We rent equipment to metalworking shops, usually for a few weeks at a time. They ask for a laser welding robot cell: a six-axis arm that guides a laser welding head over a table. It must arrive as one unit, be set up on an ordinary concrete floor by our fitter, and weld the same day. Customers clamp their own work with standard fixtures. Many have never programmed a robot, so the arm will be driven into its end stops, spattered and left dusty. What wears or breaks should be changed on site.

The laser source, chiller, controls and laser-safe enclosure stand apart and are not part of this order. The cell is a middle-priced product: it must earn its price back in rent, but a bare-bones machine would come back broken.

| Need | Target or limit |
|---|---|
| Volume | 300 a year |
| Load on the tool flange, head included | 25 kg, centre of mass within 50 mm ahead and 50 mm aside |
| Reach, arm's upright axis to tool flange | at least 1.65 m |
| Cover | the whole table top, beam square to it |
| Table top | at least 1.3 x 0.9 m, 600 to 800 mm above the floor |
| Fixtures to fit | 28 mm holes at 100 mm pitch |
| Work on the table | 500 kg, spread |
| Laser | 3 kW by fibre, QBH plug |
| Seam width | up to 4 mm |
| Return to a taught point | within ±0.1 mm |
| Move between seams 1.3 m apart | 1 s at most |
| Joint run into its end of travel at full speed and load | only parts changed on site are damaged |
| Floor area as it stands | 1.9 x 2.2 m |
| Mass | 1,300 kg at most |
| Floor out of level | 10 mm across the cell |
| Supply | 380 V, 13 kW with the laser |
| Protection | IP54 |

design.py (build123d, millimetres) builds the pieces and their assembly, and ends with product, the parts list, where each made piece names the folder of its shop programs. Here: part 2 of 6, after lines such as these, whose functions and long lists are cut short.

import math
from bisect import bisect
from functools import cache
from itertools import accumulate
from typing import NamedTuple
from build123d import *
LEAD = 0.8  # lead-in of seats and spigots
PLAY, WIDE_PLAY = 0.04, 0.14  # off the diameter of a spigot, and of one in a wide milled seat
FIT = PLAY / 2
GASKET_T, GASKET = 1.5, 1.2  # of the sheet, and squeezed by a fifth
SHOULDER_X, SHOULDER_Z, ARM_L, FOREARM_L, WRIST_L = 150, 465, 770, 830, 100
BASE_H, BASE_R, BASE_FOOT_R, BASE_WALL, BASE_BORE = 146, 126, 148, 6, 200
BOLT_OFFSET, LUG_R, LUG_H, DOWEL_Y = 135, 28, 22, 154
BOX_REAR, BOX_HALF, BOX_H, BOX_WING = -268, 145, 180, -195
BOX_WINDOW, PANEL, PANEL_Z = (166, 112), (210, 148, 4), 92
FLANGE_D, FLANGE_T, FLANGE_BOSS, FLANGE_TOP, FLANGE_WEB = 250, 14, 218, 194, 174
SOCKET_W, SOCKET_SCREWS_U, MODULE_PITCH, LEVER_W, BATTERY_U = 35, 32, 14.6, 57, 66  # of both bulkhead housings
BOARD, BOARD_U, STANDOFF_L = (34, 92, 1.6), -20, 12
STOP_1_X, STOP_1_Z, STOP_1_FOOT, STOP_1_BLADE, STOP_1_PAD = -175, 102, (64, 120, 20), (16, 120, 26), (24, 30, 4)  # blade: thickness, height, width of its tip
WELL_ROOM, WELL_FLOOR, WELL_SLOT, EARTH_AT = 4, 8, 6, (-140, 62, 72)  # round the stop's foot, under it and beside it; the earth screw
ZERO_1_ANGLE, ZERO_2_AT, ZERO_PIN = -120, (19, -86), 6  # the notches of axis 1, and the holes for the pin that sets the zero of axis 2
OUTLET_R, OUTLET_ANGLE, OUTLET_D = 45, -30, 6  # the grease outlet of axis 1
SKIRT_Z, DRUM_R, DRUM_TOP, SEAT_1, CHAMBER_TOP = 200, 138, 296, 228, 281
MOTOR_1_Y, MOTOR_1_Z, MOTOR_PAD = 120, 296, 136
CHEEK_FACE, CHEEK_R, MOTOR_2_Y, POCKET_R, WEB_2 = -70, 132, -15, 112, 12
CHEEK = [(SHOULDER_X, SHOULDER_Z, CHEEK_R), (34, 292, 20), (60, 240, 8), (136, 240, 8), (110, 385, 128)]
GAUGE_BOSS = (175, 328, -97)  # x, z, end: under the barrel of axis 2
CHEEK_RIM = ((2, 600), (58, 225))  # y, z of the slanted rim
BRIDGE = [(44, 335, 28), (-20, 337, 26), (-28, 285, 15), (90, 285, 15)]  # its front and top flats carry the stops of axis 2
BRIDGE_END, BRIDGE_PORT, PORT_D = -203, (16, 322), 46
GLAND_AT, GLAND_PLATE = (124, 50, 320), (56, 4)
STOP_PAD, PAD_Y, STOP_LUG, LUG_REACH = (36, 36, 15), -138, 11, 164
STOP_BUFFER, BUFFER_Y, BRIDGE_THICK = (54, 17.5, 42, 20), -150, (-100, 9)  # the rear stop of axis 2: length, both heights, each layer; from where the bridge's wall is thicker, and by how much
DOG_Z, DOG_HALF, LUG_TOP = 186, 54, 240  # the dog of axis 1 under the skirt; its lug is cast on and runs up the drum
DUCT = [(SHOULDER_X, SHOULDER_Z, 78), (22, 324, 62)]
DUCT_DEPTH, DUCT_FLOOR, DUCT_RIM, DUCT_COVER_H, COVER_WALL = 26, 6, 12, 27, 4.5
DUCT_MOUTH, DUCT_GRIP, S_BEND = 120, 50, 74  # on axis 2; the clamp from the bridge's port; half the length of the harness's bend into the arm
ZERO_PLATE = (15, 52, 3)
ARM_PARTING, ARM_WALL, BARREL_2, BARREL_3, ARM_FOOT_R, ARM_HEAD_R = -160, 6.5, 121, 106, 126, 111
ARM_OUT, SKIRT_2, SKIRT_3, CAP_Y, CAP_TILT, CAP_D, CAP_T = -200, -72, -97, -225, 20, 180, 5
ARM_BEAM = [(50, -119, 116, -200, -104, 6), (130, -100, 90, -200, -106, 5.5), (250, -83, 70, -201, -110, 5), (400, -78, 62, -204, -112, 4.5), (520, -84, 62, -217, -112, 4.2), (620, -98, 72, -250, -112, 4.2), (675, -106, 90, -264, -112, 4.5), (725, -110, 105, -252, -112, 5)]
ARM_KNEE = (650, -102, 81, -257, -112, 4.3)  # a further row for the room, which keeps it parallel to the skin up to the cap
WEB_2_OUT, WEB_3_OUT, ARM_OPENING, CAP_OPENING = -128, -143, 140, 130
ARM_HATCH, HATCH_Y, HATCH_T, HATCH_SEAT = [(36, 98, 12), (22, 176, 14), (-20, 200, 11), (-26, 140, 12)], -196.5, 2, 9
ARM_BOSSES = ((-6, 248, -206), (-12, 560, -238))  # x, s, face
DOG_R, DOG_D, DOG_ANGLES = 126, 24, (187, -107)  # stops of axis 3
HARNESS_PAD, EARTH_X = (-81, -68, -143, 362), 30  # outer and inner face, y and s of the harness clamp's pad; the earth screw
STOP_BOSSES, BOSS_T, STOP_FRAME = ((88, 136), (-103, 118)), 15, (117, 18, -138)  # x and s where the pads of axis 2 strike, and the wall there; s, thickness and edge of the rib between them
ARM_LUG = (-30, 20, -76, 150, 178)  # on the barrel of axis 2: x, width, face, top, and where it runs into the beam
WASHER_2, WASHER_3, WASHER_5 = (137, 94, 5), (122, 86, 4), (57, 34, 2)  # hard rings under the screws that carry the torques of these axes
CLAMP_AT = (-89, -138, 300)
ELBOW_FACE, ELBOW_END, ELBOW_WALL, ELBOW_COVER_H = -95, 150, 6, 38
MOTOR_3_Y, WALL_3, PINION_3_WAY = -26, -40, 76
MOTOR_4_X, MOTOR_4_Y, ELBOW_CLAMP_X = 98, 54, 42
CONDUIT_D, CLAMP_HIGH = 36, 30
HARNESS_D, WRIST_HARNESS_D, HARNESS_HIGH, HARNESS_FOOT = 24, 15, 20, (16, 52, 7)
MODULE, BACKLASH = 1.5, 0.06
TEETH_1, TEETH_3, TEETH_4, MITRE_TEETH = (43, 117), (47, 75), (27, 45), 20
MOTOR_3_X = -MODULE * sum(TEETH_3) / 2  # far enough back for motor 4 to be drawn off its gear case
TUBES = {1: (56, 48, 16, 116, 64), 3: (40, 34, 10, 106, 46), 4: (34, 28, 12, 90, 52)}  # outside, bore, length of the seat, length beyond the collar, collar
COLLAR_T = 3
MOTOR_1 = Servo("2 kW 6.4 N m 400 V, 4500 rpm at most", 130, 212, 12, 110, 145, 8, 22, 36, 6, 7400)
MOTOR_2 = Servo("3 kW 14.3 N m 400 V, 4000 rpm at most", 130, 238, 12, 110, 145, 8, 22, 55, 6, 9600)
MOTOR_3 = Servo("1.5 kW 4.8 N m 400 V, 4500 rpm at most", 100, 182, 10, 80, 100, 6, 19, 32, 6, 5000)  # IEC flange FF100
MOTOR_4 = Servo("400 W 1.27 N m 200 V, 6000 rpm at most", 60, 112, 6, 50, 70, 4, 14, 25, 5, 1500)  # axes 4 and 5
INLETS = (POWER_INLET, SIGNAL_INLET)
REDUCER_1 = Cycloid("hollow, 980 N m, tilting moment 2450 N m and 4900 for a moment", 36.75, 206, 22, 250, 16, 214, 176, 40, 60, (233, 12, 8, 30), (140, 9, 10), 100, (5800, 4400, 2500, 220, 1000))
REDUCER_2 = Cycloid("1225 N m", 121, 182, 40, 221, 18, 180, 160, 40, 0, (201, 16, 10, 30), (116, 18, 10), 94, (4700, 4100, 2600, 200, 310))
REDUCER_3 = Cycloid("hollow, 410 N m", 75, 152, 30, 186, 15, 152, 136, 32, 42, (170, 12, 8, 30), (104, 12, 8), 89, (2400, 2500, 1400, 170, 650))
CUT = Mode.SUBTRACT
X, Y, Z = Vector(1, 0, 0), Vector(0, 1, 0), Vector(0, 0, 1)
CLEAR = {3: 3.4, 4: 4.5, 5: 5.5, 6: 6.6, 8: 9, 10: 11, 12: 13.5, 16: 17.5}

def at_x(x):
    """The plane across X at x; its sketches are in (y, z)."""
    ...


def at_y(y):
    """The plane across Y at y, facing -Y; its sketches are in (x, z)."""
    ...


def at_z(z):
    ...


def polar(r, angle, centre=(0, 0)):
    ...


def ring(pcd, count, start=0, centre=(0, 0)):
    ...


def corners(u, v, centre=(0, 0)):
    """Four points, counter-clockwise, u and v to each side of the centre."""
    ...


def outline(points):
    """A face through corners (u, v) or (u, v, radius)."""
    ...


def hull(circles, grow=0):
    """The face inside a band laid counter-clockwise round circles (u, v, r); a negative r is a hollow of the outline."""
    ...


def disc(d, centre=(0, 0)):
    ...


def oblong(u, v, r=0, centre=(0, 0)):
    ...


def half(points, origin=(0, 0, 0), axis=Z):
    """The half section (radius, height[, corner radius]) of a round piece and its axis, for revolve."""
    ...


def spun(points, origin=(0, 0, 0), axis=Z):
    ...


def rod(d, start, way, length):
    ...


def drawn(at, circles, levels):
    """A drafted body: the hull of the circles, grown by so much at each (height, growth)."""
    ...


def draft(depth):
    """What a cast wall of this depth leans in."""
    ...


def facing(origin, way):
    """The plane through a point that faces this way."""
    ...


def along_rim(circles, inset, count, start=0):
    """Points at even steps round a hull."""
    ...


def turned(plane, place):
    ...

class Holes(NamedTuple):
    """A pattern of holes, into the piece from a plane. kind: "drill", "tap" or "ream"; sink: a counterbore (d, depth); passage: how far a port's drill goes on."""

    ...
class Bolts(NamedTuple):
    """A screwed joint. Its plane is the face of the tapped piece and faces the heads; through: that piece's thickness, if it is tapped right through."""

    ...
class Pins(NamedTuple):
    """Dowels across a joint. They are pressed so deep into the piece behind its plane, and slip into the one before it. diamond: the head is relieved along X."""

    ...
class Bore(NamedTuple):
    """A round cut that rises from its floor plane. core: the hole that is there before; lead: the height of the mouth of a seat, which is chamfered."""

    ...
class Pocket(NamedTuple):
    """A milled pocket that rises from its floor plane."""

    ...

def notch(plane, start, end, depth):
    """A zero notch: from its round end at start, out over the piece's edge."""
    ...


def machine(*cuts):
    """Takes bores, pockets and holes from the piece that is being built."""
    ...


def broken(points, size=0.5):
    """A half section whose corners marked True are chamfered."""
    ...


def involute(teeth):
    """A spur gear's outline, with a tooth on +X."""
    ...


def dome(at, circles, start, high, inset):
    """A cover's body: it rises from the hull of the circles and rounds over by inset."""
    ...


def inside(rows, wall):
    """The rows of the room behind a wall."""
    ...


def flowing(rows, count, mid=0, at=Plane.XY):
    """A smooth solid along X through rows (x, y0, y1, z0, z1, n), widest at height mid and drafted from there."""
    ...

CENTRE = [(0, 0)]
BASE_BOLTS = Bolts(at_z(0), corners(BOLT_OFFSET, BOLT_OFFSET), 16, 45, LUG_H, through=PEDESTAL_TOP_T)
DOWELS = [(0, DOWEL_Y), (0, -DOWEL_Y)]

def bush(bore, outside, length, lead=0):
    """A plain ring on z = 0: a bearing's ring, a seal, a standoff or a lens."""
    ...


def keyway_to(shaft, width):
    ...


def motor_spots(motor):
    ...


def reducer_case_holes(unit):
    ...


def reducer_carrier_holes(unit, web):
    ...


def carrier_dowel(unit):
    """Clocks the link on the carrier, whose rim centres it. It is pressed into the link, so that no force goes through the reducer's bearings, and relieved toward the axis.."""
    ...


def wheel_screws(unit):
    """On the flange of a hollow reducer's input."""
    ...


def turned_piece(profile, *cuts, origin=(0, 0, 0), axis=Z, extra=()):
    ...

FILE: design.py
def inlet_screws(inlet, u=0):
    return corners(SOCKET_SCREWS_U / 2, inlet.screws / 2, (u, 0))


def socket(inlet):
    """With its modules, its coding key and its two locking levers."""
    cheek, end, floor = LEVER_W / 2 - 2, inlet.screws / 2, 14
    with BuildPart() as body:
        for way in (1, -1):
            extrude(at_x(-cheek) * hull([((end - 27.5) * way, 16, 6), ((end + 12.5) * way, 28, 5)]), 2 * cheek)
        extrude(oblong(2 * cheek - 4, inlet.screws + 21), 40, mode=CUT)
        add([rod(7, (-LEVER_W / 2, (end - 27.5) * way, 16), X, LEVER_W) for way in (1, -1)])
        extrude(oblong(43, inlet.screws + 10, 4), 4)
        extrude(oblong(41, inlet.screws - 10, 5), 28)
        extrude(at_z(-20) * oblong(SOCKET_W - 1, inlet.hole - 1, 3), 20)
        extrude(at_z(floor) * oblong(SOCKET_W - 1, inlet.screws - 17, 3), 28 - floor, mode=CUT)
        for k, (rows, columns, d) in enumerate(inlet.modules):
            v = (k - (len(inlet.modules) - 1) / 2) * MODULE_PITCH
            extrude(at_z(floor) * oblong(SOCKET_W - 3, MODULE_PITCH - 0.6, 1, (0, v)), 1)
            if rows:
                with Locations((0, v, floor)), GridLocations(28 / columns, 12 / rows, columns, rows):
                    Cylinder(d / 2, 9, align=(Align.CENTER, Align.CENTER, Align.MIN))
        extrude(at_z(floor) * oblong(5, 4, 0, (10 * inlet.key, end - 14)), 13)
        machine(Holes(at_z(4), inlet_screws(inlet), CLEAR[4], 4))
    return body.part


def battery_pack():
    with BuildPart() as body:
        extrude(oblong(22, 90, 3), 2)
        extrude(oblong(22, 66, 3), 19)
        machine(Holes(at_z(2), [(0, 40), (0, -40)], CLEAR[3], 2))
    return body.part


def gland():
    """Split M32 gland with a slit insert for four cables; it is closed round leads that already have their plugs."""
    with BuildPart() as body:
        revolve(*half([(0, -8), (16, -8), (16, 0), (18, 0), (18, 22, 5), (0, 22)]))
        extrude(outline(ring(42, 6)), 7)
        machine(*[Holes(at_z(22), [p], d, 30) for p, d in GLAND_WAYS])
    return body.part


GLAND_WAYS = [((0, 7.5), 11.4), ((0, -7.5), 11.4), ((9, 0), 6.4), ((-9, 0), 6.4)]


def conduit_clamp(bore):
    """Its foot lies on z = 0 and the conduit runs along X, 2 over the sunk heads of the screws."""
    with BuildPart() as body:
        extrude(oblong(50, 24, 5), CLAMP_SCREWS.grip + CLAMP_SCREWS.sunk)
        extrude(at_x(-10) * hull([(0, CLAMP_HIGH, CONDUIT_D / 2 + 9), (-8, 6, 4), (8, 6, 4)]), 20)
        add(rod(bore, (-10, 0, CLAMP_HIGH), X, 20), mode=CUT)
        machine(CLAMP_SCREWS.clear)
    return body.part


CLAMP_SCREWS = Bolts(at_z(0), [(-18, 0), (18, 0)], 5, 12, 4.5, 5.5)


HARNESS_SCREWS = Bolts(at_z(0), [(0, 21), (0, -21)], 4, 12, HARNESS_FOOT[2])


def harness_clamp(d, holes, high=HARNESS_HIGH, foot=HARNESS_FOOT[:2]):
    """With a hinged lid and a rubber insert."""
    with BuildPart() as body:
        extrude(oblong(*foot, 4), HARNESS_FOOT[2])
        extrude(at_x(-6) * hull([(0, high, d / 2 + 4), (-8, 5, 4), (8, 5, 4)]), 12)
        add(rod(d, (-foot[0] / 2, 0, high), X, foot[0]), mode=CUT)
        machine(holes)
    return body.part


def earth_lug():
    """Angled ring lug; its barrel stands on the -X side."""
    with BuildPart() as body:
        extrude(hull([(0, 0, 6), (-8.5, 0, 2.8)]), LUG_T)
        add(rod(5.6, (-8.5, 0, 0), Z, 12))
        Hole(3.2)
    return body.part


LUG_T = 1


def push_in_fitting():
    """M5 elbow for a hose of 6, which leaves toward +X."""
    with BuildPart() as body:
        revolve(*half([(0, -3.5), (2.5, -3.5), (2.5, 0), (4.5, 0), (4.5, 13, 1.5), (0, 13)]))
        add(rod(8.6, (0, 0, 8), X, 12))
        add([rod(2.5, (0, 0, -3.5), Z, 11.5), rod(6.1, (0, 0, 8), X, 12)], mode=CUT)
    return body.part


# ---------------------------------------------------------------- base

UNIT_1 = facing((0, 0, SEAT_1), -Z).location * Rot(0, 0, -90)  # its X points to the pinion
FLANGE_SCREWS = Bolts(at_z(BASE_H), ring(FLANGE_D - 16, 16, 11.25), 8, 30, FLANGE_T)
CARRIER_1_SCREWS = reducer_carrier_holes(REDUCER_1, SEAT_1 - REDUCER_1.face - FLANGE_WEB).moved(UNIT_1)
PANEL_AT = Plane((BOX_REAR, 0, PANEL_Z), -Y, -X).location
PANEL_SCREWS = Bolts(at_z(0), [*corners(PANEL[0] / 2 - 9, PANEL[1] / 2 - 9), (0, PANEL[1] / 2 - 9), (0, 9 - PANEL[1] / 2)], 5, 12, GASKET + PANEL[2], through=9)
SOCKET_SCREWS = Bolts(at_z(GASKET + PANEL[2]), [p for inlet in INLETS for p in inlet_screws(inlet, inlet.u)], 4, 8, 4, through=PANEL[2])
BATTERY_SCREWS = Bolts(facing((BATTERY_U, 0, GASKET), -Z), [(0, 40), (0, -40)], 3, 6, 2, through=PANEL[2])
BOARD_AT = facing((BOARD_U, 0, GASKET + PANEL[2] - STANDOFF_L), -Z).location
BOARD_SCREWS = Bolts(at_z(0), corners(BOARD[0] / 2 - 5, BOARD[1] / 2 - 5), 3, 6, BOARD[2])
STANDOFF_SPOTS = corners(BOARD[0] / 2 - 5, BOARD[1] / 2 - 5, (BOARD_U, 0))
STOP_1_AT = Pos(STOP_1_X, 0, STOP_1_Z)  # a fixed stop of axis 1
STOP_1_SCREWS = Bolts(at_z(0), [(0, way * (STOP_1_FOOT[1] / 2 - 12)) for way in (1, -1)], 12, 35, STOP_1_FOOT[2], through=16)
STOP_1_SLOT = Pocket(turned(at_z(0), STOP_1_AT), oblong(STOP_1_FOOT[0] + WELL_ROOM, STOP_1_FOOT[1] + WIDE_PLAY, 8.5), WELL_SLOT + 1)
WELL = [(*p, 10) for p in corners(STOP_1_FOOT[0] / 2 + WELL_ROOM - 10, STOP_1_FOOT[1] / 2 + WELL_ROOM - 10, (STOP_1_X, 0))]
CARRIER_1_DOWEL = carrier_dowel(REDUCER_1).moved(UNIT_1)
EARTH_SCREW = Bolts(Plane(EARTH_AT, -Y, -X), CENTRE, 6, 10, LUG_T)  # behind the connector plate
EARTH_SEAT = Bore(EARTH_SCREW.plane, 24, 3)
BASE_PAD_TAPS = Holes(facing((152.5, 0, LUG_H / 2), X), [(14, 0), (-14, 0)], 6, 9, "tap", False)
BASE_PLUG = Holes(facing((BASE_R + 2.5, 0, 112), X), CENTRE, 6, 10, "tap")
BASE_DOWEL_HOLES = Holes(facing((0, 0, 0), -Z), DOWELS, 8, LUG_H + 2, "ream")
BASE_CUTS = [
    Bore(at_z(BASE_H), FLANGE_D + 6, 4, BASE_BORE - 6),
    Bore(at_z(BASE_H - 22), BASE_BORE, 22, BASE_BORE - 6, 22),
    *[Bore(facing((*p, LUG_H), Z), 34, 3) for p in BASE_BOLTS.spots],
    Pocket(turned(at_z(0), PANEL_AT), oblong(2 * BOX_HALF + 10, 2 * PANEL_Z + 4), 7),
    FLANGE_SCREWS.taps, STOP_1_SCREWS.moved(STOP_1_AT).taps, PANEL_SCREWS.moved(PANEL_AT).taps, BASE_DOWEL_HOLES, EARTH_SEAT, EARTH_SCREW.taps, BASE_BOLTS.clear, BASE_PLUG, BASE_PAD_TAPS,
]


def box_plan():
    """The connector box, with a niche round each rear bolt."""
    a, b, c = BOX_REAR + 6, BOX_HALF - 10, BOX_WING - 10
    return [(a, b, 10), (a, -b, 10), (c, -b, 10), (-140, -146, -46), (-70, -76, 15), (-70, 76, 15), (-140, 146, -46), (c, b, 10)]


@cache
def base_body():
    reach = BOLT_OFFSET * math.sqrt(2)
    lug = [(0, reach, 0.6), (LUG_H + 2, reach, 0), (36, reach - 30, -1.5), (52, reach - 58, -3), (76, reach - 82, -6)]
    foot = Solid.make_loft([(at_z(z) * hull([(r, 0, LUG_R), (64, 0, 72)], grow)).outer_wire() for z, r, grow in lug], True)
    with BuildPart() as box:
        add(drawn(at_z, box_plan(), [(0, 1.2), (BOX_H - 4, -2), (BOX_H, -5)]))
        extrude(at_y(150) * outline([(-132, BOX_H), (-122, BOX_H - 12), (-50, BASE_H - 4), (-50, BOX_H)]), 300, mode=CUT)
    with BuildPart() as base:
        revolve(*half([(0, 0), (BASE_FOOT_R, 0), (BASE_FOOT_R - 1, 14, 20), (BASE_R + 4.5, 58, 160), (BASE_R, BASE_H + 3), (0, BASE_H + 3)]))
        add([foot.rotate(Axis.Z, a) for a in (45, 135, 225, 315)])
        add(box.part)
        add([drawn(at_z, [(x, y, 13), (0.8 * x, 0.8 * y, 18)], [(0, 0.6), (LUG_H + 2, 0)]) for x, y in DOWELS])
        add(drawn(at_z, [(146, 20, 6), (120, 24, 6), (120, -24, 6), (146, -20, 6)], [(0, 0.6), (LUG_H, 0)]))
        revolve(*half([(0, BASE_H + 3), (BASE_R + 4, BASE_H + 3), (BASE_R + 5.5, BOX_H + 1), (0, BOX_H + 1)]), mode=CUT)
        add(drawn(at_z, WELL, [(STOP_1_Z + WELL_SLOT, 0), (BOX_H, -draft(BOX_H - STOP_1_Z))]), mode=CUT)
        for p in BASE_BOLTS.spots:
            revolve(*half([(0, LUG_H + 2), (22, LUG_H + 2, 3), (30, 90), (0, 90)], (*p, 0)), mode=CUT)
    return base.part


@cache
def base_room():
    w, rear = BASE_WALL, BOX_REAR + 8
    with BuildPart() as room:
        extrude(at_z(w + 1) * (hull(box_plan(), -w - 2) & oblong(-2 * rear, 400)), BOX_H - 2 * w - 2)
        revolve(*half([(0, BASE_H - 28), (BASE_R + 8, BASE_H - 28), (BASE_R + 12, BASE_H + 8), (160, BASE_H + 8), (160, BOX_H), (0, BOX_H)]), mode=CUT)
        revolve(*half([(0, 0), (BASE_FOOT_R - 12, 0), (BASE_FOOT_R - 12, 16), (BASE_R + 3 - w, 58, 60), (BASE_R + 1 - w, BASE_H - 27, 6), (BASE_BORE / 2 - 3, BASE_H - 21), (BASE_BORE / 2 - 3, BASE_H + 3), (0, BASE_H + 3)]))
        add(drawn(at_z, WELL, [(STOP_1_Z - WELL_FLOOR, w + 1), (BOX_H, w + 1 - draft(BOX_H - STOP_1_Z))]), mode=CUT)
        add([rod(30, p, -Z, STOP_1_SCREWS.through) for p in STOP_1_SCREWS.moved(STOP_1_AT).taps.mouths], mode=CUT)
        extrude(at_x(EARTH_AT[0] - 2) * hull([(*EARTH_AT[1:], 11), (EARTH_AT[1] - 10, STOP_1_Z - WELL_FLOOR, 7)]), 16, mode=CUT)
        extrude(turned(at_z(-10), PANEL_AT) * oblong(*BOX_WINDOW, 10), 20)
    return room.part


def make_base():
    with BuildPart() as base:
        add(base_body())
        add(base_room(), mode=CUT)
        machine(STOP_1_SLOT, *BASE_CUTS)
    return base.part


def stop_1_outline():
    (_, wide, t), (blade, high, _) = STOP_1_FOOT, STOP_1_BLADE
    side = [(wide / 2, 0), (wide / 2, t), (blade / 2, t, 8.5), (blade / 2, high, 1)]
    return outline([*side, *[(-u, *rest) for u, *rest in side[::-1]]])


def stop_1_taper():
    """Off the blade's rear edge; the cut runs out at both ends."""
    rear, (blade, high, tip) = -STOP_1_FOOT[0] / 2, STOP_1_BLADE
    root, top = Vector(rear, STOP_1_FOOT[2] + 20), Vector(-rear - tip, high)
    low, over = root - (top - root) / 8, top + (top - root) / 8
    return Pocket(at_y(blade / 2 + 0.5), outline([(low.X, low.Y), (over.X, over.Y), (over.X, over.Y + 10), (low.X - 20, over.Y + 10), (low.X - 20, low.Y)]), blade + 1)


STOP_1_BLANK = at_x(-STOP_1_FOOT[0] / 2), stop_1_outline(), STOP_1_FOOT[0]
STOP_1_PLAN = oblong(*STOP_1_FOOT[:2], 9)


def make_turret_stop():
    """The turret's lug meets it 1 degree past each end of axis 1. The drive's peak, 10 kN, only springs it. A crash bends the blade over in its well,
    which takes 1260 J at the steel's least yield, against 1190 J of the stretched arm at full speed and load."""
    with BuildPart() as stop:
        extrude(STOP_1_BLANK[0] * STOP_1_BLANK[1], STOP_1_BLANK[2])
        extrude(STOP_1_PLAN, STOP_1_BLADE[1], mode=Mode.INTERSECT)
        machine(stop_1_taper(), STOP_1_SCREWS.clear)
    return stop.part


def make_turret_buffer():
    with BuildPart() as buffer:
        extrude(oblong(*STOP_1_PAD[:2], 2), STOP_1_PAD[2])
    return buffer.part


CARRIER_1_Z = SEAT_1 - REDUCER_1.face
SEAL_1 = (TUBES[1][0], 72, 8)
BASE_FLANGE = broken([
    (30, FLANGE_WEB), (92, FLANGE_WEB), (92, BASE_H - 6, True), ((BASE_BORE - WIDE_PLAY) / 2, BASE_H - 6, True), ((BASE_BORE - WIDE_PLAY) / 2, BASE_H), (FLANGE_D / 2, BASE_H, True), (FLANGE_D / 2, BASE_H + FLANGE_T, True),
    (FLANGE_BOSS / 2, BASE_H + FLANGE_T), (FLANGE_BOSS / 2, FLANGE_TOP, True), (REDUCER_1.carrier / 2, FLANGE_TOP, True), (REDUCER_1.carrier / 2, CARRIER_1_Z),
    (SEAL_1[1] / 2, CARRIER_1_Z, True), (SEAL_1[1] / 2, CARRIER_1_Z - 9), (30, CARRIER_1_Z - 9)], LEAD)


# Old grease leaves under the reducer: down through its carrier, and out along the flange's web
OUTLET_Z, OUTLET_WAY = CARRIER_1_Z - OUTLET_D, Vector(polar(1, OUTLET_ANGLE))
OUTLET_DROP = Holes(at_z(CARRIER_1_Z), [polar(OUTLET_R, OUTLET_ANGLE)], OUTLET_D + 1, 1.5 * OUTLET_D + 0.5, through=False)
OUTLET_PORT = Holes(Plane(OUTLET_WAY * FLANGE_BOSS / 2 + Z * OUTLET_Z, Z, OUTLET_WAY), CENTRE, 8, 10, "tap", False)
OUTLET_RUN = Holes(OUTLET_PORT.plane, CENTRE, OUTLET_D, FLANGE_BOSS / 2 - OUTLET_R, through=False)
FLANGE_NOTCH = notch(at_z(FLANGE_TOP - 5), polar(FLANGE_BOSS / 2 - 5, ZERO_1_ANGLE), polar(FLANGE_BOSS / 2 + 2, ZERO_1_ANGLE), 5)


def make_base_flange():
    return turned_piece(BASE_FLANGE, FLANGE_SCREWS.clear, CARRIER_1_SCREWS.clear, CARRIER_1_DOWEL.press(), OUTLET_DROP, OUTLET_PORT, OUTLET_RUN, FLANGE_NOTCH)


PANEL_TAPS = [SOCKET_SCREWS.taps, BATTERY_SCREWS.taps]
STANDOFF_HOLES = Holes(at_z(GASKET + PANEL[2]), STANDOFF_SPOTS, 4.2, PANEL[2])


def make_connector_plate():
    with BuildPart() as plate:
        extrude(at_z(GASKET) * oblong(*PANEL[:2], 8), PANEL[2])
        machine(*[Pocket(at_z(GASKET), oblong(SOCKET_W, inlet.hole, 3, (inlet.u, 0)), PANEL[2]) for inlet in INLETS])
        machine(PANEL_SCREWS.clear, STANDOFF_HOLES, *PANEL_TAPS)
    return plate.part


def make_connector_gasket():
    with BuildPart() as gasket:
        extrude(oblong(*PANEL[:2], 8) - oblong(*BOX_WINDOW, 10), GASKET_T)
        machine(PANEL_SCREWS.clear)
    return gasket.part


def make_battery_board():
    with BuildPart() as board:
        extrude(oblong(*BOARD[:2]), BOARD[2])
        with Locations(*BOARD_SCREWS.spots):
            Hole(1.6)
    return board.part


def tube_profile(axis):
    """A cable tube: its collar lies from z = 0 up, and its seat below.."""
    outside, bore, seat, length, collar = TUBES[axis]
    a, b = bore / 2, outside / 2
    return broken([(a, -seat, True), (b - FIT, -seat, True), (b - FIT, 0), (collar / 2, 0), (collar / 2, COLLAR_T), (b, COLLAR_T), (b, COLLAR_T + length, True), (a, COLLAR_T + length, True)], LEAD)


def make_cable_tube_1():
    return turned_piece(tube_profile(1))


def make_cable_tube_3():
    return turned_piece(tube_profile(3))


def make_cable_tube_4():
    return turned_piece(tube_profile(4))


# ---------------------------------------------------------------- spur gears


class Gear(NamedTuple):
    """Teeth from z = 0 to width. A keyed gear has a hub above them, with a set screw on +Y."""

    teeth: int
    width: float
    bore: float
    hub: float = 0
    hub_l: float = 0
    key: float = 0
    set_screw: float = 0
    recess: float = 0

    @property
    def profile(self):
        a, tip, top = self.bore / 2, MODULE * (self.teeth + 2) / 2, self.width + self.hub_l
        back = [(self.hub / 2, self.width), (self.hub / 2, top, True), (a, top, True)] if self.hub else [(self.recess / 2, top), (self.recess / 2, WHEEL_WEB), (a, WHEEL_WEB)]
        return broken([(a, 0, True), (tip, 0), (tip, self.width), *back])

    @property
    def tap(self):
        return Holes(facing((0, self.hub / 2, self.width + self.hub_l / 2), Y), CENTRE, self.set_screw, (self.hub - self.bore) / 2 + 1, "tap")


WHEEL_WEB = 8
PINION_1 = Gear(TEETH_1[0], 16, MOTOR_1.shaft, 38, 14, MOTOR_1.key, 5)
WHEEL_1 = Gear(TEETH_1[1], 14, REDUCER_1.bore + 10, recess=156)
PINION_3 = Gear(TEETH_3[0], 16, MOTOR_3.shaft, 32, 11, MOTOR_3.key, 5)
WHEEL_3 = Gear(TEETH_3[1], 14, REDUCER_3.bore + 10, recess=88)
PINION_4 = Gear(TEETH_4[0], 13, MOTOR_4.shaft, 28, 8, MOTOR_4.key, 4)
WHEEL_4 = Gear(TEETH_4[1], 11, 46, 60, 8, 6, 4)


def wheel_holes(unit):
    return wheel_screws(unit)._replace(plane=at_z(0)).clear


def keyway(bore, width, length):
    return Pocket(at_z(0), oblong(keyway_to(bore, width), width, 0, (keyway_to(bore, width) / 2, 0)), length)


def gear(size, *cuts):
    with BuildPart() as body:
        extrude(involute(size.teeth), size.width + size.hub_l)
        revolve(*half([(r + 1 if r > MODULE * size.teeth / 2 else r, z) for r, z in size.profile]), mode=Mode.INTERSECT)
        machine(*cuts, *([keyway(size.bore, size.key, size.width + size.hub_l), size.tap] if size.key else []))
    return body.part


def make_pinion_1():
    return gear(PINION_1)


def make_wheel_1():
    return gear(WHEEL_1, wheel_holes(REDUCER_1))


def make_pinion_3():
    return gear(PINION_3)


def make_wheel_3():
    return gear(WHEEL_3, wheel_holes(REDUCER_3))


def make_pinion_4():
    return gear(PINION_4)


def make_wheel_4():
    return gear(WHEEL_4)


# ---------------------------------------------------------------- turret and cable duct

UNIT_2 = facing((SHOULDER_X, CHEEK_FACE, SHOULDER_Z), -Y).location
MOTOR_1_AT = facing((0, MOTOR_1_Y, MOTOR_1_Z), -Z).location
MOTOR_2_AT = facing((SHOULDER_X, MOTOR_2_Y, SHOULDER_Z), -Y).location * Rot(0, 0, 90)  # plugs below
TUBE_1_Z = CHAMBER_TOP - 1
DUCT_OPEN = BRIDGE_END - DUCT_DEPTH


def motor_screws(motor, length, through):
    return Bolts(facing((0, 0, 0), -Z), motor_spots(motor), motor.m, length, motor.flange, through=through)


def bridge_face(k, share, y):
    """A stop pad's place on the bridge: so far along the flat that runs up to its circle k."""
    (u, v, r), (p, q, s) = BRIDGE[k - 1], BRIDGE[k]
    angle = math.atan2(q - v, p - u) - math.acos((r - s) / math.hypot(p - u, q - v))
    out = Vector(math.cos(angle), 0, math.sin(angle))
    middle = Vector(u + share * (p - u), y, v + share * (q - v)) + out * (r + share * (s - r) + 2 + draft(-y))
    return Plane(middle, out.cross(Y), out + Y * draft(1)).location


CASE_1_SCREWS = reducer_case_holes(REDUCER_1).moved(UNIT_1)
CASE_2_SCREWS = reducer_case_holes(REDUCER_2).moved(UNIT_2)
MOTOR_1_SCREWS = motor_screws(MOTOR_1, 25, 20).moved(MOTOR_1_AT)
MOTOR_2_SCREWS = motor_screws(MOTOR_2, 20, WEB_2).moved(MOTOR_2_AT)
DUCT_SCREWS = Bolts(facing((BRIDGE_PORT[0], BRIDGE_END, BRIDGE_PORT[1]), -Y), ring(PORT_D + 18, 4, 45), 6, 16, DUCT_FLOOR, 1)
DUCT_DOWELS = Pins(DUCT_SCREWS.plane, ring(PORT_D + 18, 2), 4, 10, 5)
GLAND_PLACE = facing(GLAND_AT, Y).location
GLAND_SCREWS = Bolts(at_z(0), corners(22, 22), 4, 12, GASKET + GLAND_PLATE[1])
GLAND_TAP = Holes(at_z(GLAND_SCREWS.grip), CENTRE, 32, GLAND_PLATE[1], "tap")
PAD_PLACES = [bridge_face(0, 0.3, PAD_Y), bridge_face(1, 0.56, BUFFER_Y)]  # forward, and backward
GREASE_1 = Holes(facing((0, 0, CHAMBER_TOP + 1), -Z), [(-78, 52), (-78, -52)], 8, 11, "tap")
GREASE_2 = Holes(facing((SHOULDER_X, MOTOR_2_Y, SHOULDER_Z + 78), Y), CENTRE, 8, WEB_2, "tap")
CHEEK_TAPS = [
    Holes(at_z(602), [(SHOULDER_X + u, -58) for u in (-24, -8, 8, 24)], 6, 10, "tap", False),
    Holes(at_x(GAUGE_BOSS[0] + 13), [(GAUGE_BOSS[2] + u, GAUGE_BOSS[1]) for u in (7, 20)], 6, 10, "tap", False),
]
MOTOR_2_POCKET = [(0, MOTOR_2_Y + 2.5), (90, MOTOR_2_Y + 2.5), (91, MOTOR_2_Y - 1), (POCKET_R - 2, MOTOR_2_Y - 1, 5), (POCKET_R + 1, CHEEK_RIM[1][0]), (0, CHEEK_RIM[1][0])]
ZERO_HOLE = Holes(facing((SHOULDER_X + ZERO_2_AT[0], ZERO_2_AT[1], GAUGE_BOSS[1] - 11), -Z), CENTRE, ZERO_PIN, 22, "ream")
SKIRT_NOTCH = notch(facing((0, 0, SKIRT_Z + 5), -Z), polar(REDUCER_1.flange / 2, -ZERO_1_ANGLE), polar(DRUM_R - 3, -ZERO_1_ANGLE), 5)
TURRET_CUTS = [
    Bore(facing((0, 0, SEAT_1), -Z), REDUCER_1.flange + 3, SEAT_1 - DOG_Z + 1, REDUCER_1.pilot - 6),
    Bore(facing((0, 0, SEAT_1 + 29), -Z), REDUCER_1.pilot, 29, REDUCER_1.pilot - 6, 29),
    Bore(facing((0, 0, TUBE_1_Z), -Z), 76, 3, 48),
    Bore(facing((0, 0, DRUM_TOP + 3), -Z), TUBES[1][0], 19, 48, DRUM_TOP + 3 - TUBE_1_Z),
    Pocket(at_z(MOTOR_1_Z), oblong(MOTOR_PAD + 34, MOTOR_PAD + 16, 11, (-6, MOTOR_1_Y + 9)), 9),
    Bore(facing((0, MOTOR_1_Y, MOTOR_1_Z - 13), Z), MOTOR_1.pilot, 13, 0, 13),
    Bore(turned(at_z(0), UNIT_2), REDUCER_2.flange + 4, 3, REDUCER_2.pilot - 6),
    Bore(turned(at_z(-27), UNIT_2), REDUCER_2.pilot, 27, REDUCER_2.pilot - 6, 27),
    Bore(turned(at_z(CHEEK_FACE - MOTOR_2_Y - 4), UNIT_2), MOTOR_2.pilot, WEB_2 + 5, MOTOR_2.pilot - 6),
    Pocket(at_y(BRIDGE_END), hull(BRIDGE, 8), 3),
    Bore(facing((SHOULDER_X, MOTOR_2_Y, SHOULDER_Z), Y), 184, 3, MOTOR_2.pilot - 6),
    Pocket(turned(at_z(0), GLAND_PLACE), oblong(66, 66, 11), 14),
    Bore(turned(at_z(-19), GLAND_PLACE), 34, 19),
    CASE_1_SCREWS.taps, CASE_2_SCREWS.taps, MOTOR_1_SCREWS.taps, MOTOR_2_SCREWS.taps, DUCT_SCREWS.taps, DUCT_DOWELS.press(), GLAND_SCREWS.moved(GLAND_PLACE).taps, GREASE_2, GREASE_1,
]


@cache
def turret_body():
    (y0, z0), (y1, z1) = CHEEK_RIM
    pad, shoulder = MOTOR_PAD / 2 - 6, (SHOULDER_X, 0, SHOULDER_Z)
    with BuildPart() as cheek:
        add(drawn(at_y, CHEEK, [(CHEEK_FACE, draft(70) - 3), (CHEEK_FACE + 3, draft(67)), (0, 0), (y1, draft(y1))]))
        add(drawn(at_y, [(175, 592, 11), (125, 592, 11), (150, 560, 20)], [(CHEEK_FACE, draft(70)), (0, 0)]))
        extrude(at_x(-50) * outline([(y0, z0 + 10), (y0, z0), (y1, z1), (100, z1), (100, z0 + 10)]), 400, mode=CUT)
    with BuildPart() as neck:
        extrude(at_z(230) * hull([(0, MOTOR_1_Y, 62), (0, 20, 66)]), 52)
        extrude(at_x(-80) * outline([(60, 232), (190, 246), (190, 284), (60, 284)]), 160, mode=Mode.INTERSECT)
    with BuildPart() as dog:
        extrude(at_x(90) * outline([(0, DOG_Z), (DOG_HALF, DOG_Z - draft(DOG_HALF)), (DOG_HALF, SKIRT_Z + 15), (-DOG_HALF, SKIRT_Z + 15), (-DOG_HALF, DOG_Z - draft(DOG_HALF))]), 60)
        extrude(at_z(DOG_Z - 1) * hull([(0, 0, DRUM_R - 5.5), (DRUM_R - 57, 0, 60)]), 31, mode=Mode.INTERSECT)
    with BuildPart() as turret:
        revolve(*half([(0, SKIRT_Z), (DRUM_R - 5, SKIRT_Z), (DRUM_R - 5, SKIRT_Z + 11), (DRUM_R, SKIRT_Z + 16), (DRUM_R, 268, 18), (112, 290, 30), (0, DRUM_TOP - 1)]))
        add(cheek.part)
        add(drawn(at_y, BRIDGE, [(BRIDGE_END - 3, 2 + draft(3 - BRIDGE_END)), (0, 2), (48, 2 + draft(48))]))
        add(drawn(at_y, [(*p, 9) for p in corners(pad, 6, (0, MOTOR_1_Z - 8))], [(0, 0), (MOTOR_1_Y + MOTOR_PAD / 2, -3.4)]))
        add(neck.part)
        add(drawn(at_y, [(*p, 3) for p in corners(9, 7, GAUGE_BOSS[:2])], [(GAUGE_BOSS[2], 0), (CHEEK_FACE + 1, 0.8)]))
        add(drawn(at_y, [(*p, 7) for p in corners(23, 23, GLAND_AT[::2])], [(20, 1), (GLAND_AT[1] + 2, 0)]))
        add(dog.part)
        add(drawn(at_y, [(LUG_REACH - 4, SKIRT_Z + 19, 4), (DRUM_R - 4, LUG_TOP, 4), (DRUM_R - 12, DOG_Z + 3.5, 4), (LUG_REACH - 4, DOG_Z + 3.5, 4)], [(-STOP_LUG, -0.3), (0, 0), (STOP_LUG, -0.3)]))
        revolve(*half([(0, CHEEK_FACE - 2.5), (110.5, CHEEK_FACE - 2.5), (111, CHEEK_FACE + 1), (0, CHEEK_FACE + 1)], shoulder, Y))
        revolve(*half(MOTOR_2_POCKET, shoulder, Y), mode=CUT)
    return turret.part

@cache
def turret_room():
    """Gear chamber, cable channel and the room of reducer 2."""
    pilot, seat, web = REDUCER_1.pilot / 2 - 3, REDUCER_2.pilot / 2 - 3, MOTOR_2_Y - WEB_2
    relief = MOTOR_1.pilot / 2 + 1  # the seat of motor 1 runs out into the pinion's room
    channel = [(36, 335, 20), (-20, 337, 18), (-23, DRUM_TOP + 10, 10), (54, DRUM_TOP + 10, 10)]
    with BuildPart() as room:
        revolve(*half([(0, SKIRT_Z - 15), (124, SKIRT_Z - 15), (124, SEAT_1 - 3), (pilot, SEAT_1 - 3), (pilot, 254), (128, 256, 4), (128, 266, 6), (108, CHAMBER_TOP + 1, 10), (39, CHAMBER_TOP + 1), (36, TUBE_1_Z - 2.5), (24, TUBE_1_Z - 2.5), (24, 310), (0, 310)]))
        revolve(*half([(0, 254), (relief, 254, 5), (relief, MOTOR_1_Z - 12), (0, MOTOR_1_Z - 12)], (0, MOTOR_1_Y, 0)))
        add(drawn(at_y, channel, [(40, 0), (BRIDGE_THICK[0], 0), (BRIDGE_THICK[0] - 20, -BRIDGE_THICK[1]), (-182, -BRIDGE_THICK[1])]))
        extrude(at_y(33) * hull([(178, 320, 20), (40, 321, 24)]), 94)
        extrude(at_y(28) * hull([(88, 334, 12), (46, 378, 12), (38, 330, 14)]), 87)
        add(rod(PORT_D, (BRIDGE_PORT[0], -175, BRIDGE_PORT[1]), -Y, 31))
        revolve(*half([(0, CHEEK_FACE - 3), (seat, CHEEK_FACE - 3), (seat, -44), (113, -44, 4), (113, web - 2, 4), (seat, web), (52, web), (52, MOTOR_2_Y + 3), (0, MOTOR_2_Y + 3)], (SHOULDER_X, 0, SHOULDER_Z), Y))
    return room.part


def make_turret():
    with BuildPart() as turret:
        add(turret_body())
        add(turret_room(), mode=CUT)
        machine(*TURRET_CUTS, *CHEEK_TAPS, ZERO_HOLE, SKIRT_NOTCH)
    return turret.part


def make_gland_plate():
    with BuildPart() as plate:
        extrude(at_z(GASKET) * oblong(GLAND_PLATE[0], GLAND_PLATE[0], 5), GLAND_PLATE[1])
        machine(GLAND_SCREWS.clear, GLAND_TAP)
    return plate.part


def make_gland_gasket():
    with BuildPart() as gasket:
        extrude(oblong(GLAND_PLATE[0], GLAND_PLATE[0], 5) - disc(36), GASKET_T)
        machine(GLAND_SCREWS.clear)
    return gasket.part


def make_shoulder_pad():
    """The forward stop of axis 2, which only the folded arm reaches. The arm's boss meets it flat 1 degree past the range, clear of the pedestal."""
    with BuildPart() as pad:
        extrude(oblong(*STOP_PAD[:2], 3), STOP_PAD[2])
    return pad.part


def make_shoulder_buffer():
    """One of three layers of the rear stop of axis 2, which the stretched arm can reach at speed. The arm's boss meets its slope flat, and it gives 15.."""
    length, front, rear, thick = STOP_BUFFER
    with BuildPart() as buffer:
        extrude(outline([(-length / 2, 0), (length / 2, 0), (length / 2, rear, 2), (-length / 2, front, 2)]), thick)
    return buffer.part


class Cover(NamedTuple):
    """A cast cover on its gasket, over z = 0: its outline, height, rounding and rim screws."""

    circles: list
    high: float
    inset: float
    screws: Bolts

    def bosses(self):
        r = self.screws.sink_d / 2 + 3.5
        return [spun([(0, 0), (r, 0), (r - 2 * draft(self.high), self.high), (0, self.high)], (*p, 0)) for p in self.screws.spots]

    def body(self):
        return dome(at_z, self.circles, GASKET, self.high, self.inset)

    def room(self):
        with BuildPart() as room:
            add(dome(at_z, [(u, v, r - COVER_WALL) for u, v, r in self.circles], GASKET, self.high - COVER_WALL, self.inset - 2))
            add(self.bosses(), mode=CUT)
        return room.part

    def machined(self, *cuts):
        with BuildPart() as cover:
            add(self.body())
            add(self.room(), mode=CUT)
            machine(self.screws.clear, *cuts)
        return cover.part

    def gasket(self):
        with BuildPart() as gasket:
            extrude(hull(self.circles) - hull(self.circles, -self.screws.sink_d), GASKET_T)
            machine(self.screws.clear)
        return gasket.part


def rim_screws(spots, m, high):
    return Bolts(at_z(0), spots, m, 3 * m if m == 4 else 16, m + 2 if m == 4 else 8, high + GASKET - (m + 2 if m == 4 else 8), sink_d=2 * m + 3)


DUCT_COVER_AT = at_y(DUCT_OPEN).location
DUCT_COVER = Cover(DUCT, DUCT_COVER_H, 24, rim_screws(along_rim(DUCT, 6, 9, 0.3), 5, DUCT_COVER_H))
DUCT_PORTS = [(BRIDGE_PORT, PORT_D), ((SHOULDER_X, SHOULDER_Z), DUCT_MOUTH)]
DUCT_FLOOR_Y = BRIDGE_END - DUCT_FLOOR - 1
DUCT_ENDS = [Vector(u, DUCT_FLOOR_Y, v) for (u, v), _ in DUCT_PORTS]
ALONG_DUCT = (DUCT_ENDS[1] - DUCT_ENDS[0]).normalized()
DUCT_CLAMP_AT = Plane(DUCT_ENDS[0] + ALONG_DUCT * DUCT_GRIP, ALONG_DUCT, -Y).location
ZERO_X, ZERO_Y = SHOULDER_X + DUCT[0][2] + 1, BRIDGE_END - DUCT_DEPTH / 2
ZERO_AT = Plane((ZERO_X + draft(DUCT_DEPTH / 2), ZERO_Y, SHOULDER_Z), Y + X * draft(1), X - Y * draft(1)).location
ZERO_SCREWS = Bolts(at_z(0), [(0, 6), (0, -6)], 4, 8, ZERO_PLATE[2], kind="ISO7380")
DUCT_CUTS = [DUCT_SCREWS.clear, DUCT_COVER.screws.moved(DUCT_COVER_AT).taps, HARNESS_SCREWS._replace(through=DUCT_FLOOR + 1).moved(DUCT_CLAMP_AT).taps, ZERO_SCREWS.moved(ZERO_AT).taps, DUCT_DOWELS.slip(DUCT_FLOOR + 1)]


def duct_body(stock=0):
    with BuildPart() as duct:
        for circles in (DUCT, [(*p, 3) for p in corners(4, ZERO_PLATE[1] / 2 - 2, (ZERO_X - 7, SHOULDER_Z))]):
            add(drawn(at_y, circles, [(BRIDGE_END + stock, draft(DUCT_DEPTH + stock)), (DUCT_OPEN - stock, -draft(stock))]))
        for (u, v), d in DUCT_PORTS:
            revolve(*half([(0, BRIDGE_END + 2), (d / 2 + 0.4, BRIDGE_END + 2), (d / 2, DUCT_FLOOR_Y), (0, DUCT_FLOOR_Y)], (u, 0, v), Y), mode=CUT)
    return duct.part


def duct_room():
    return drawn(at_y, DUCT, [(DUCT_FLOOR_Y, -DUCT_RIM - 4), (DUCT_FLOOR_Y - 3, -DUCT_RIM - 1), (DUCT_OPEN, -DUCT_RIM)])


def make_cable_duct():
    with BuildPart() as duct:
        add(duct_body())
        add(duct_room(), mode=CUT)
        machine(*DUCT_CUTS)
    return duct.part


def make_zero_plate():
    """Its nick faces a dimple on the lower arm when axis 2 is at 0 degrees."""
    edge = ZERO_PLATE[0] / 2
    with BuildPart() as plate:
        extrude(oblong(*ZERO_PLATE[:2], 2) - outline([(edge - 2.5, 0), (edge, -2), (edge, 2)]), ZERO_PLATE[2])
        machine(ZERO_SCREWS.clear, Holes(at_z(ZERO_PLATE[2]), [(0, 19), (0, -19)], 4, ZERO_PLATE[2]))
    return plate.part


def make_duct_cover():
    return DUCT_COVER.machined()


def make_duct_gasket():
    return DUCT_COVER.gasket()


DUCT_SEAL = (ARM_OPENING + 2, ARM_OPENING + 12, 5)  # felt, squeezed to 4


def make_duct_seal():
    return bush(*DUCT_SEAL)


# ---------------------------------------------------------------- lower arm

ALONG_ARM = Plane((0, 0, 0), Z, Y)
ELBOW_AXIS = (0, 0, ARM_L)
CAP_AT = facing((0, CAP_Y, ARM_L), Vector(0, -1, 0).rotate(Axis.X, -CAP_TILT)).location
CARRIER_2_Y, CARRIER_3_Y = CHEEK_FACE - REDUCER_2.face, ELBOW_FACE - REDUCER_3.face
CARRIER_2_SCREWS = reducer_carrier_holes(REDUCER_2, CARRIER_2_Y - WEB_2_OUT + WASHER_2[2])._replace(plane=at_y(CARRIER_2_Y))
CARRIER_3_SCREWS = reducer_carrier_holes(REDUCER_3, CARRIER_3_Y - WEB_3_OUT + WASHER_3[2])._replace(plane=facing((0, CARRIER_3_Y, ARM_L), -Y))
WASHER_SEATS = [Pocket(joint.plane.offset(joint.grip - t), disc(outside + 1.5) - disc(bore - 3), 2) for joint, (outside, bore, t) in ((CARRIER_2_SCREWS, WASHER_2), (CARRIER_3_SCREWS, WASHER_3))]
CAP_SCREWS = Bolts(at_z(0), ring(CAP_D - 16, 4), 5, 16, GASKET + CAP_T, through=21, kind="ISO7380")
HATCH_SCREWS = Bolts(at_z(0), [p[:2] for p in ARM_HATCH], 4, 12, GASKET + HATCH_T, through=HATCH_SEAT, kind="ISO7380")
HATCH_AT = at_y(HATCH_Y).location
HARNESS_AT = Plane((HARNESS_PAD[1], *HARNESS_PAD[2:]), Z, X + Y * draft(1)).location
ARM_HARNESS_SCREWS = Bolts(facing((0, 0, 0), -Z), [(21, 0), (-21, 0)], 4, 20, HARNESS_PAD[1] - HARNESS_PAD[0], through=HARNESS_FOOT[2], kind="ISO7380")  # from outside
ARM_LUG_TAP = Holes(facing((ARM_LUG[0], ARM_LUG[2], BARREL_2 + 12), Y), CENTRE, 8, 12, "tap", False)
CARRIER_DOWELS = [carrier_dowel(unit)._replace(plane=-joint.plane) for unit, joint in ((REDUCER_2, CARRIER_2_SCREWS), (REDUCER_3, CARRIER_3_SCREWS))]
ARM_EARTH_SCREW = EARTH_SCREW._replace(plane=facing((EARTH_X, WEB_2_OUT - 1, 0), -Y))
ARM_NOTCH = notch(facing((0, SKIRT_3 - 5, ARM_L), Y), (0, 4 - BARREL_3), (0, -BARREL_3 - 4), 5)
ARM_MARKS = [
    Holes(facing((ZERO_2_AT[0], ZERO_2_AT[1], -BARREL_2), -Z), CENTRE, ZERO_PIN, 11, "ream"),
    Holes(at_y(ARM_OUT), [(ZERO_X - SHOULDER_X + 6, 0)], 3, 2.5, through=False),
]
ARM_CLAMP_AT = Plane(CLAMP_AT, Z, -X - Y * draft(1)).location
ARM_GREASE = [Holes(at_y(WEB_2_OUT - 2), CENTRE, 8, 18, "tap"), Holes(at_y(WEB_3_OUT - 2), [(0, ARM_L - 36)], 8, 16, "tap")]
SEAL_3, SEAL_3_Y = (TUBES[3][0], 52, 7), -138
ARM_CUTS = [
    Bore(facing((0, CARRIER_2_Y + 8, 0), Y), 226, SKIRT_2 - CARRIER_2_Y - 7, REDUCER_2.carrier - 6),
    Bore(facing((0, CARRIER_2_Y, 0), Y), REDUCER_2.carrier, 8, 84, 8),
    Bore(facing((0, CARRIER_3_Y + 7, ARM_L), Y), 192, SKIRT_3 - CARRIER_3_Y - 6, REDUCER_3.carrier - 6),
    Bore(facing((0, CARRIER_3_Y, ARM_L), Y), REDUCER_3.carrier, 7, 82, 7),
    Bore(facing((0, WEB_3_OUT - 3, ARM_L), Y), SEAL_3[0] + 4, 17),
    Bore(facing((0, SEAL_3_Y, ARM_L), Y), SEAL_3[1], 9, SEAL_3[0] + 4, 9),
    Bore(at_y(ARM_OUT + 1), DUCT_SEAL[1] + 6, 3, ARM_OPENING - 2),
    Pocket(at_y(HATCH_Y), hull(ARM_HATCH, 0.5), 6),
    Bore(ARM_EARTH_SCREW.plane, 24, 2),
    Bore(turned(at_z(0), CAP_AT), 300, 1),
    CARRIER_2_SCREWS.clear, CARRIER_3_SCREWS.clear, CAP_SCREWS.moved(CAP_AT).taps, HATCH_SCREWS.moved(HATCH_AT).taps, CLAMP_SCREWS.moved(ARM_CLAMP_AT).taps, *ARM_GREASE,
    ARM_HARNESS_SCREWS.moved(HARNESS_AT).clear, ARM_EARTH_SCREW.taps, ARM_LUG_TAP, *ARM_MARKS, *[pin.press() for pin in CARRIER_DOWELS],
    *[Holes(at_y(y), [(x, s)], 6, 9, "tap", False) for x, s, y in ARM_BOSSES],
]


# The harness clamp is closed outside, drawn in with the harness, and guided to its screws through the window behind the hatch
HATCH_WINDOW = offset(offset(hull(ARM_HATCH, -6) - [disc(15, p) for p in HATCH_SCREWS.spots], -5.5), 5.5).face()
ARM_WINDOW = Pocket(at_y(HATCH_Y + HATCH_SEAT), HATCH_WINDOW, HATCH_SEAT)


def cap_level(s):
    return CAP_Y + (s - ARM_L) * math.tan(math.radians(CAP_TILT))


def arm_rows(wall):
    """From the round foot along the beam to the round head; with a wall, the room inside."""
    foot = [polar(ARM_FOOT_R - wall, a) for a in (172, 162, 150, 135, 120, 105, 90)]
    head = [polar(ARM_HEAD_R - wall, a) for a in (90, 75, 60, 45, 30, 18, 8)]
    beam = sorted([*ARM_BEAM, ARM_KNEE]) if wall else ARM_BEAM
    under_cap = lambda s, y: max(y, cap_level(s) + 13) if wall and s > 650 else y
    return [
        *[(s, -w, w, ARM_OUT + wall, ARM_BEAM[0][4] - wall, ARM_BEAM[0][5]) for s, w in foot],
        *[(s, x0, x1, under_cap(s, y0), y1, n) for s, x0, x1, y0, y1, n in inside(beam, wall)],
        *[(ARM_L + s, -w, w, under_cap(ARM_L + s, cap_level(ARM_L + s) - 11), ARM_BEAM[-1][4] - wall, ARM_BEAM[-1][5]) for s, w in head],
    ]


@cache
def arm_body():
    rows, inner, (x, y, s) = arm_rows(0), ARM_PARTING - 5, CLAMP_AT
    low, high = rows[0][0] + 0.3, rows[-1][0] - 0.3
    with BuildPart() as arm:
        add(flowing(rows, 44, ARM_PARTING, ALONG_ARM))
        tips = [(ARM_PARTING, low), (-60, low - draft(100)), (-60, high + draft(100)), (ARM_PARTING, high), (-280, high + draft(120)), (-280, low - draft(120))]
        extrude(at_x(-200) * outline(tips), 400, mode=Mode.INTERSECT)
        extrude(turned(at_z(0.4), CAP_AT) * disc(300), 40, mode=CUT)
        revolve(*half([(0, inner), (BARREL_2 - draft(SKIRT_2 - inner), inner), (BARREL_2, SKIRT_2, 1.5), (0, SKIRT_2)], axis=Y))
        revolve(*half([(0, inner), (BARREL_3 - draft(SKIRT_3 - inner), inner), (BARREL_3, SKIRT_3, 1.5), (0, SKIRT_3)], ELBOW_AXIS, Y))
        for a in DOG_ANGLES:
            add(drawn(at_y, [(*polar(DOG_R, a, (0, ARM_L)), DOG_D / 2), (*polar(BARREL_3 - 14, a, (0, ARM_L)), DOG_D / 2 + 2)], [(ARM_PARTING if a > 0 else -117, 1.6 if a > 0 else 0.6), (SKIRT_3 - 1, 0)]))
        add(drawn(at_y, [(*p, 4) for p in corners(6, 24, (x + 10 + draft(y - ARM_PARTING), s))], [(ARM_PARTING, 0), (y + 14, draft(y + 14 - ARM_PARTING))]))
        x, _, y, s = HARNESS_PAD
        add(drawn(at_y, [(*p, 3) for p in corners(1.5, 26, (x + 4.5 + draft(y - ARM_PARTING), s))], [(ARM_PARTING, 0), (y + 8, draft(y + 8 - ARM_PARTING))]))
        lug_x, lug_w, lug_y, lug_top, lug_run = ARM_LUG
        plan = lambda y, top, grow: (at_y(y) * oblong(lug_w + grow, top - BARREL_2 + 16, 6, (lug_x, (top + BARREL_2 - 16) / 2))).outer_wire()
        add(Solid.make_loft([plan(lug_y, lug_top, 0), plan(lug_y - 20, lug_top + 8, 2), plan(ARM_BEAM[1][4] - 6, lug_run + 6, 8)], True))
        for x, s, y in ARM_BOSSES:
            revolve(*half([(0, y), (15, y, 1.5), (17, y + 16), (0, y + 16)], (x, 0, s), Y))
        revolve(*half([(0, SKIRT_2), (111, SKIRT_2), (110, CARRIER_2_Y + 10.5), (78, CARRIER_2_Y + 10.5), (77, CARRIER_2_Y + 2.5), (45, CARRIER_2_Y + 2.5), (43, CARRIER_2_Y - 2), (0, CARRIER_2_Y - 2)], axis=Y), mode=CUT)
        revolve(*half([(0, SKIRT_3), (94, SKIRT_3), (93, CARRIER_3_Y + 9.5), (66, CARRIER_3_Y + 9.5), (65, CARRIER_3_Y + 2.5), (44, CARRIER_3_Y + 2.5), (42, CARRIER_3_Y - 2), (0, CARRIER_3_Y - 2)], ELBOW_AXIS, Y), mode=CUT)
    return arm.part


@cache
def arm_room():
    """The harness runs in it from axis 2 to axis 3."""
    with BuildPart() as room:
        add(flowing(arm_rows(ARM_WALL), 44, ARM_PARTING, ALONG_ARM))
        revolve(*half([(0, WEB_2_OUT - 2), (BARREL_2 + 2, WEB_2_OUT - 2, 10), (BARREL_2 + 8, -100), (0, -100)], axis=Y), mode=CUT)
        revolve(*half([(0, WEB_3_OUT - 2), (BARREL_3 + 1, WEB_3_OUT - 2, 10), (BARREL_3 + 7, -100), (0, -100)], ELBOW_AXIS, Y), mode=CUT)
        add(drawn(at_y, ARM_HATCH, [(ARM_OUT - 2, 6), (HATCH_Y + HATCH_SEAT, 0)]), mode=CUT)
        extrude(turned(at_z(0), HARNESS_AT) * oblong(60, 30, 6), -12, mode=CUT)
        add([rod(64, (x - math.copysign(BOSS_T, x), BUFFER_Y, s), Vector(math.copysign(1, x), 0, 0.25), 40) for x, s in STOP_BOSSES], mode=CUT)
        (front, _), (rear, _), (s, t, edge) = *STOP_BOSSES, STOP_FRAME
        flank = lambda x, way: [(x + way * 25, -104), (x + way * 25, -196), (x - way * 22, -196), (x - way * 30, -162, 25), (x - way * 66, edge, 40)]
        extrude(at_z(s) * outline([*flank(front, 1), *flank(rear, -1)[::-1]]), t, mode=CUT)
        for x, s, y in ARM_BOSSES:
            revolve(*half([(0, y - 4), (15, y - 4), (9, y + 19), (0, y + 19)], (x, 0, s), Y), mode=CUT)
        add([rod(ARM_OPENING, (0, -180, 0), -Y, 45), rod(CAP_OPENING, (0, -170, ARM_L), -Y, 110)])
    return room.part


def make_lower_arm():
    with BuildPart() as arm:
        add(arm_body())
        add(arm_room(), mode=CUT)
        machine(*ARM_CUTS, *WASHER_SEATS, ARM_WINDOW, ARM_NOTCH)
    return arm.part


def washer_ring(joint, size):
    """One washer for all the screws of a joint. It spreads their preload (class 12.9) to about 110 MPa on the casting, which yields at 185."""
    outside, bore, t = size
    with BuildPart() as washer:
        extrude(disc(outside) - disc(bore), t)
        machine(Holes(at_z(t), joint.spots, CLEAR[joint.m], t))
    return washer.part


def make_washer_ring_2():
    return washer_ring(CARRIER_2_SCREWS, WASHER_2)


def make_washer_ring_3():
    return washer_ring(CARRIER_3_SCREWS, WASHER_3)


def make_arm_cap():
    with BuildPart() as cap:
        extrude(at_z(GASKET) * disc(CAP_D), CAP_T)
        machine(CAP_SCREWS.clear)
    return cap.part


def make_cap_gasket():
    with BuildPart() as gasket:
        extrude(disc(CAP_D) - disc(CAP_OPENING + 16), GASKET_T)
        machine(CAP_SCREWS.clear)
    return gasket.part


def make_arm_hatch():
    with BuildPart() as hatch:
        extrude(at_z(GASKET) * hull(ARM_HATCH), HATCH_T)
        machine(HATCH_SCREWS.clear)
    return hatch.part


def make_arm_gasket():
    with BuildPart() as gasket:
        extrude(hull(ARM_HATCH) - HATCH_WINDOW, GASKET_T)
        machine(HATCH_SCREWS.clear)
    return gasket.part


# ---------------------------------------------------------------- elbow

UNIT_3 = at_y(ELBOW_FACE).location * Rot(0, 0, 180)  # its X points to the pinion
MOTOR_3_AT = facing((MOTOR_3_X, MOTOR_3_Y, 0), -Y).location * Rot(0, 0, 90)  # plugs below
MOTOR_4_AT = facing((MOTOR_4_X, MOTOR_4_Y, 0), X).location * Rot(0, 0, 180)  # plugs toward the cover
TUBE_3_Y = WALL_3 + 2
CASE_3_SCREWS = reducer_case_holes(REDUCER_3).moved(UNIT_3)
MOTOR_3_SCREWS = motor_screws(MOTOR_3, 20, MOTOR_3_Y - WALL_3).moved(MOTOR_3_AT)
MOTOR_4_SCREWS = motor_screws(MOTOR_4, 12, 0).moved(MOTOR_4_AT)
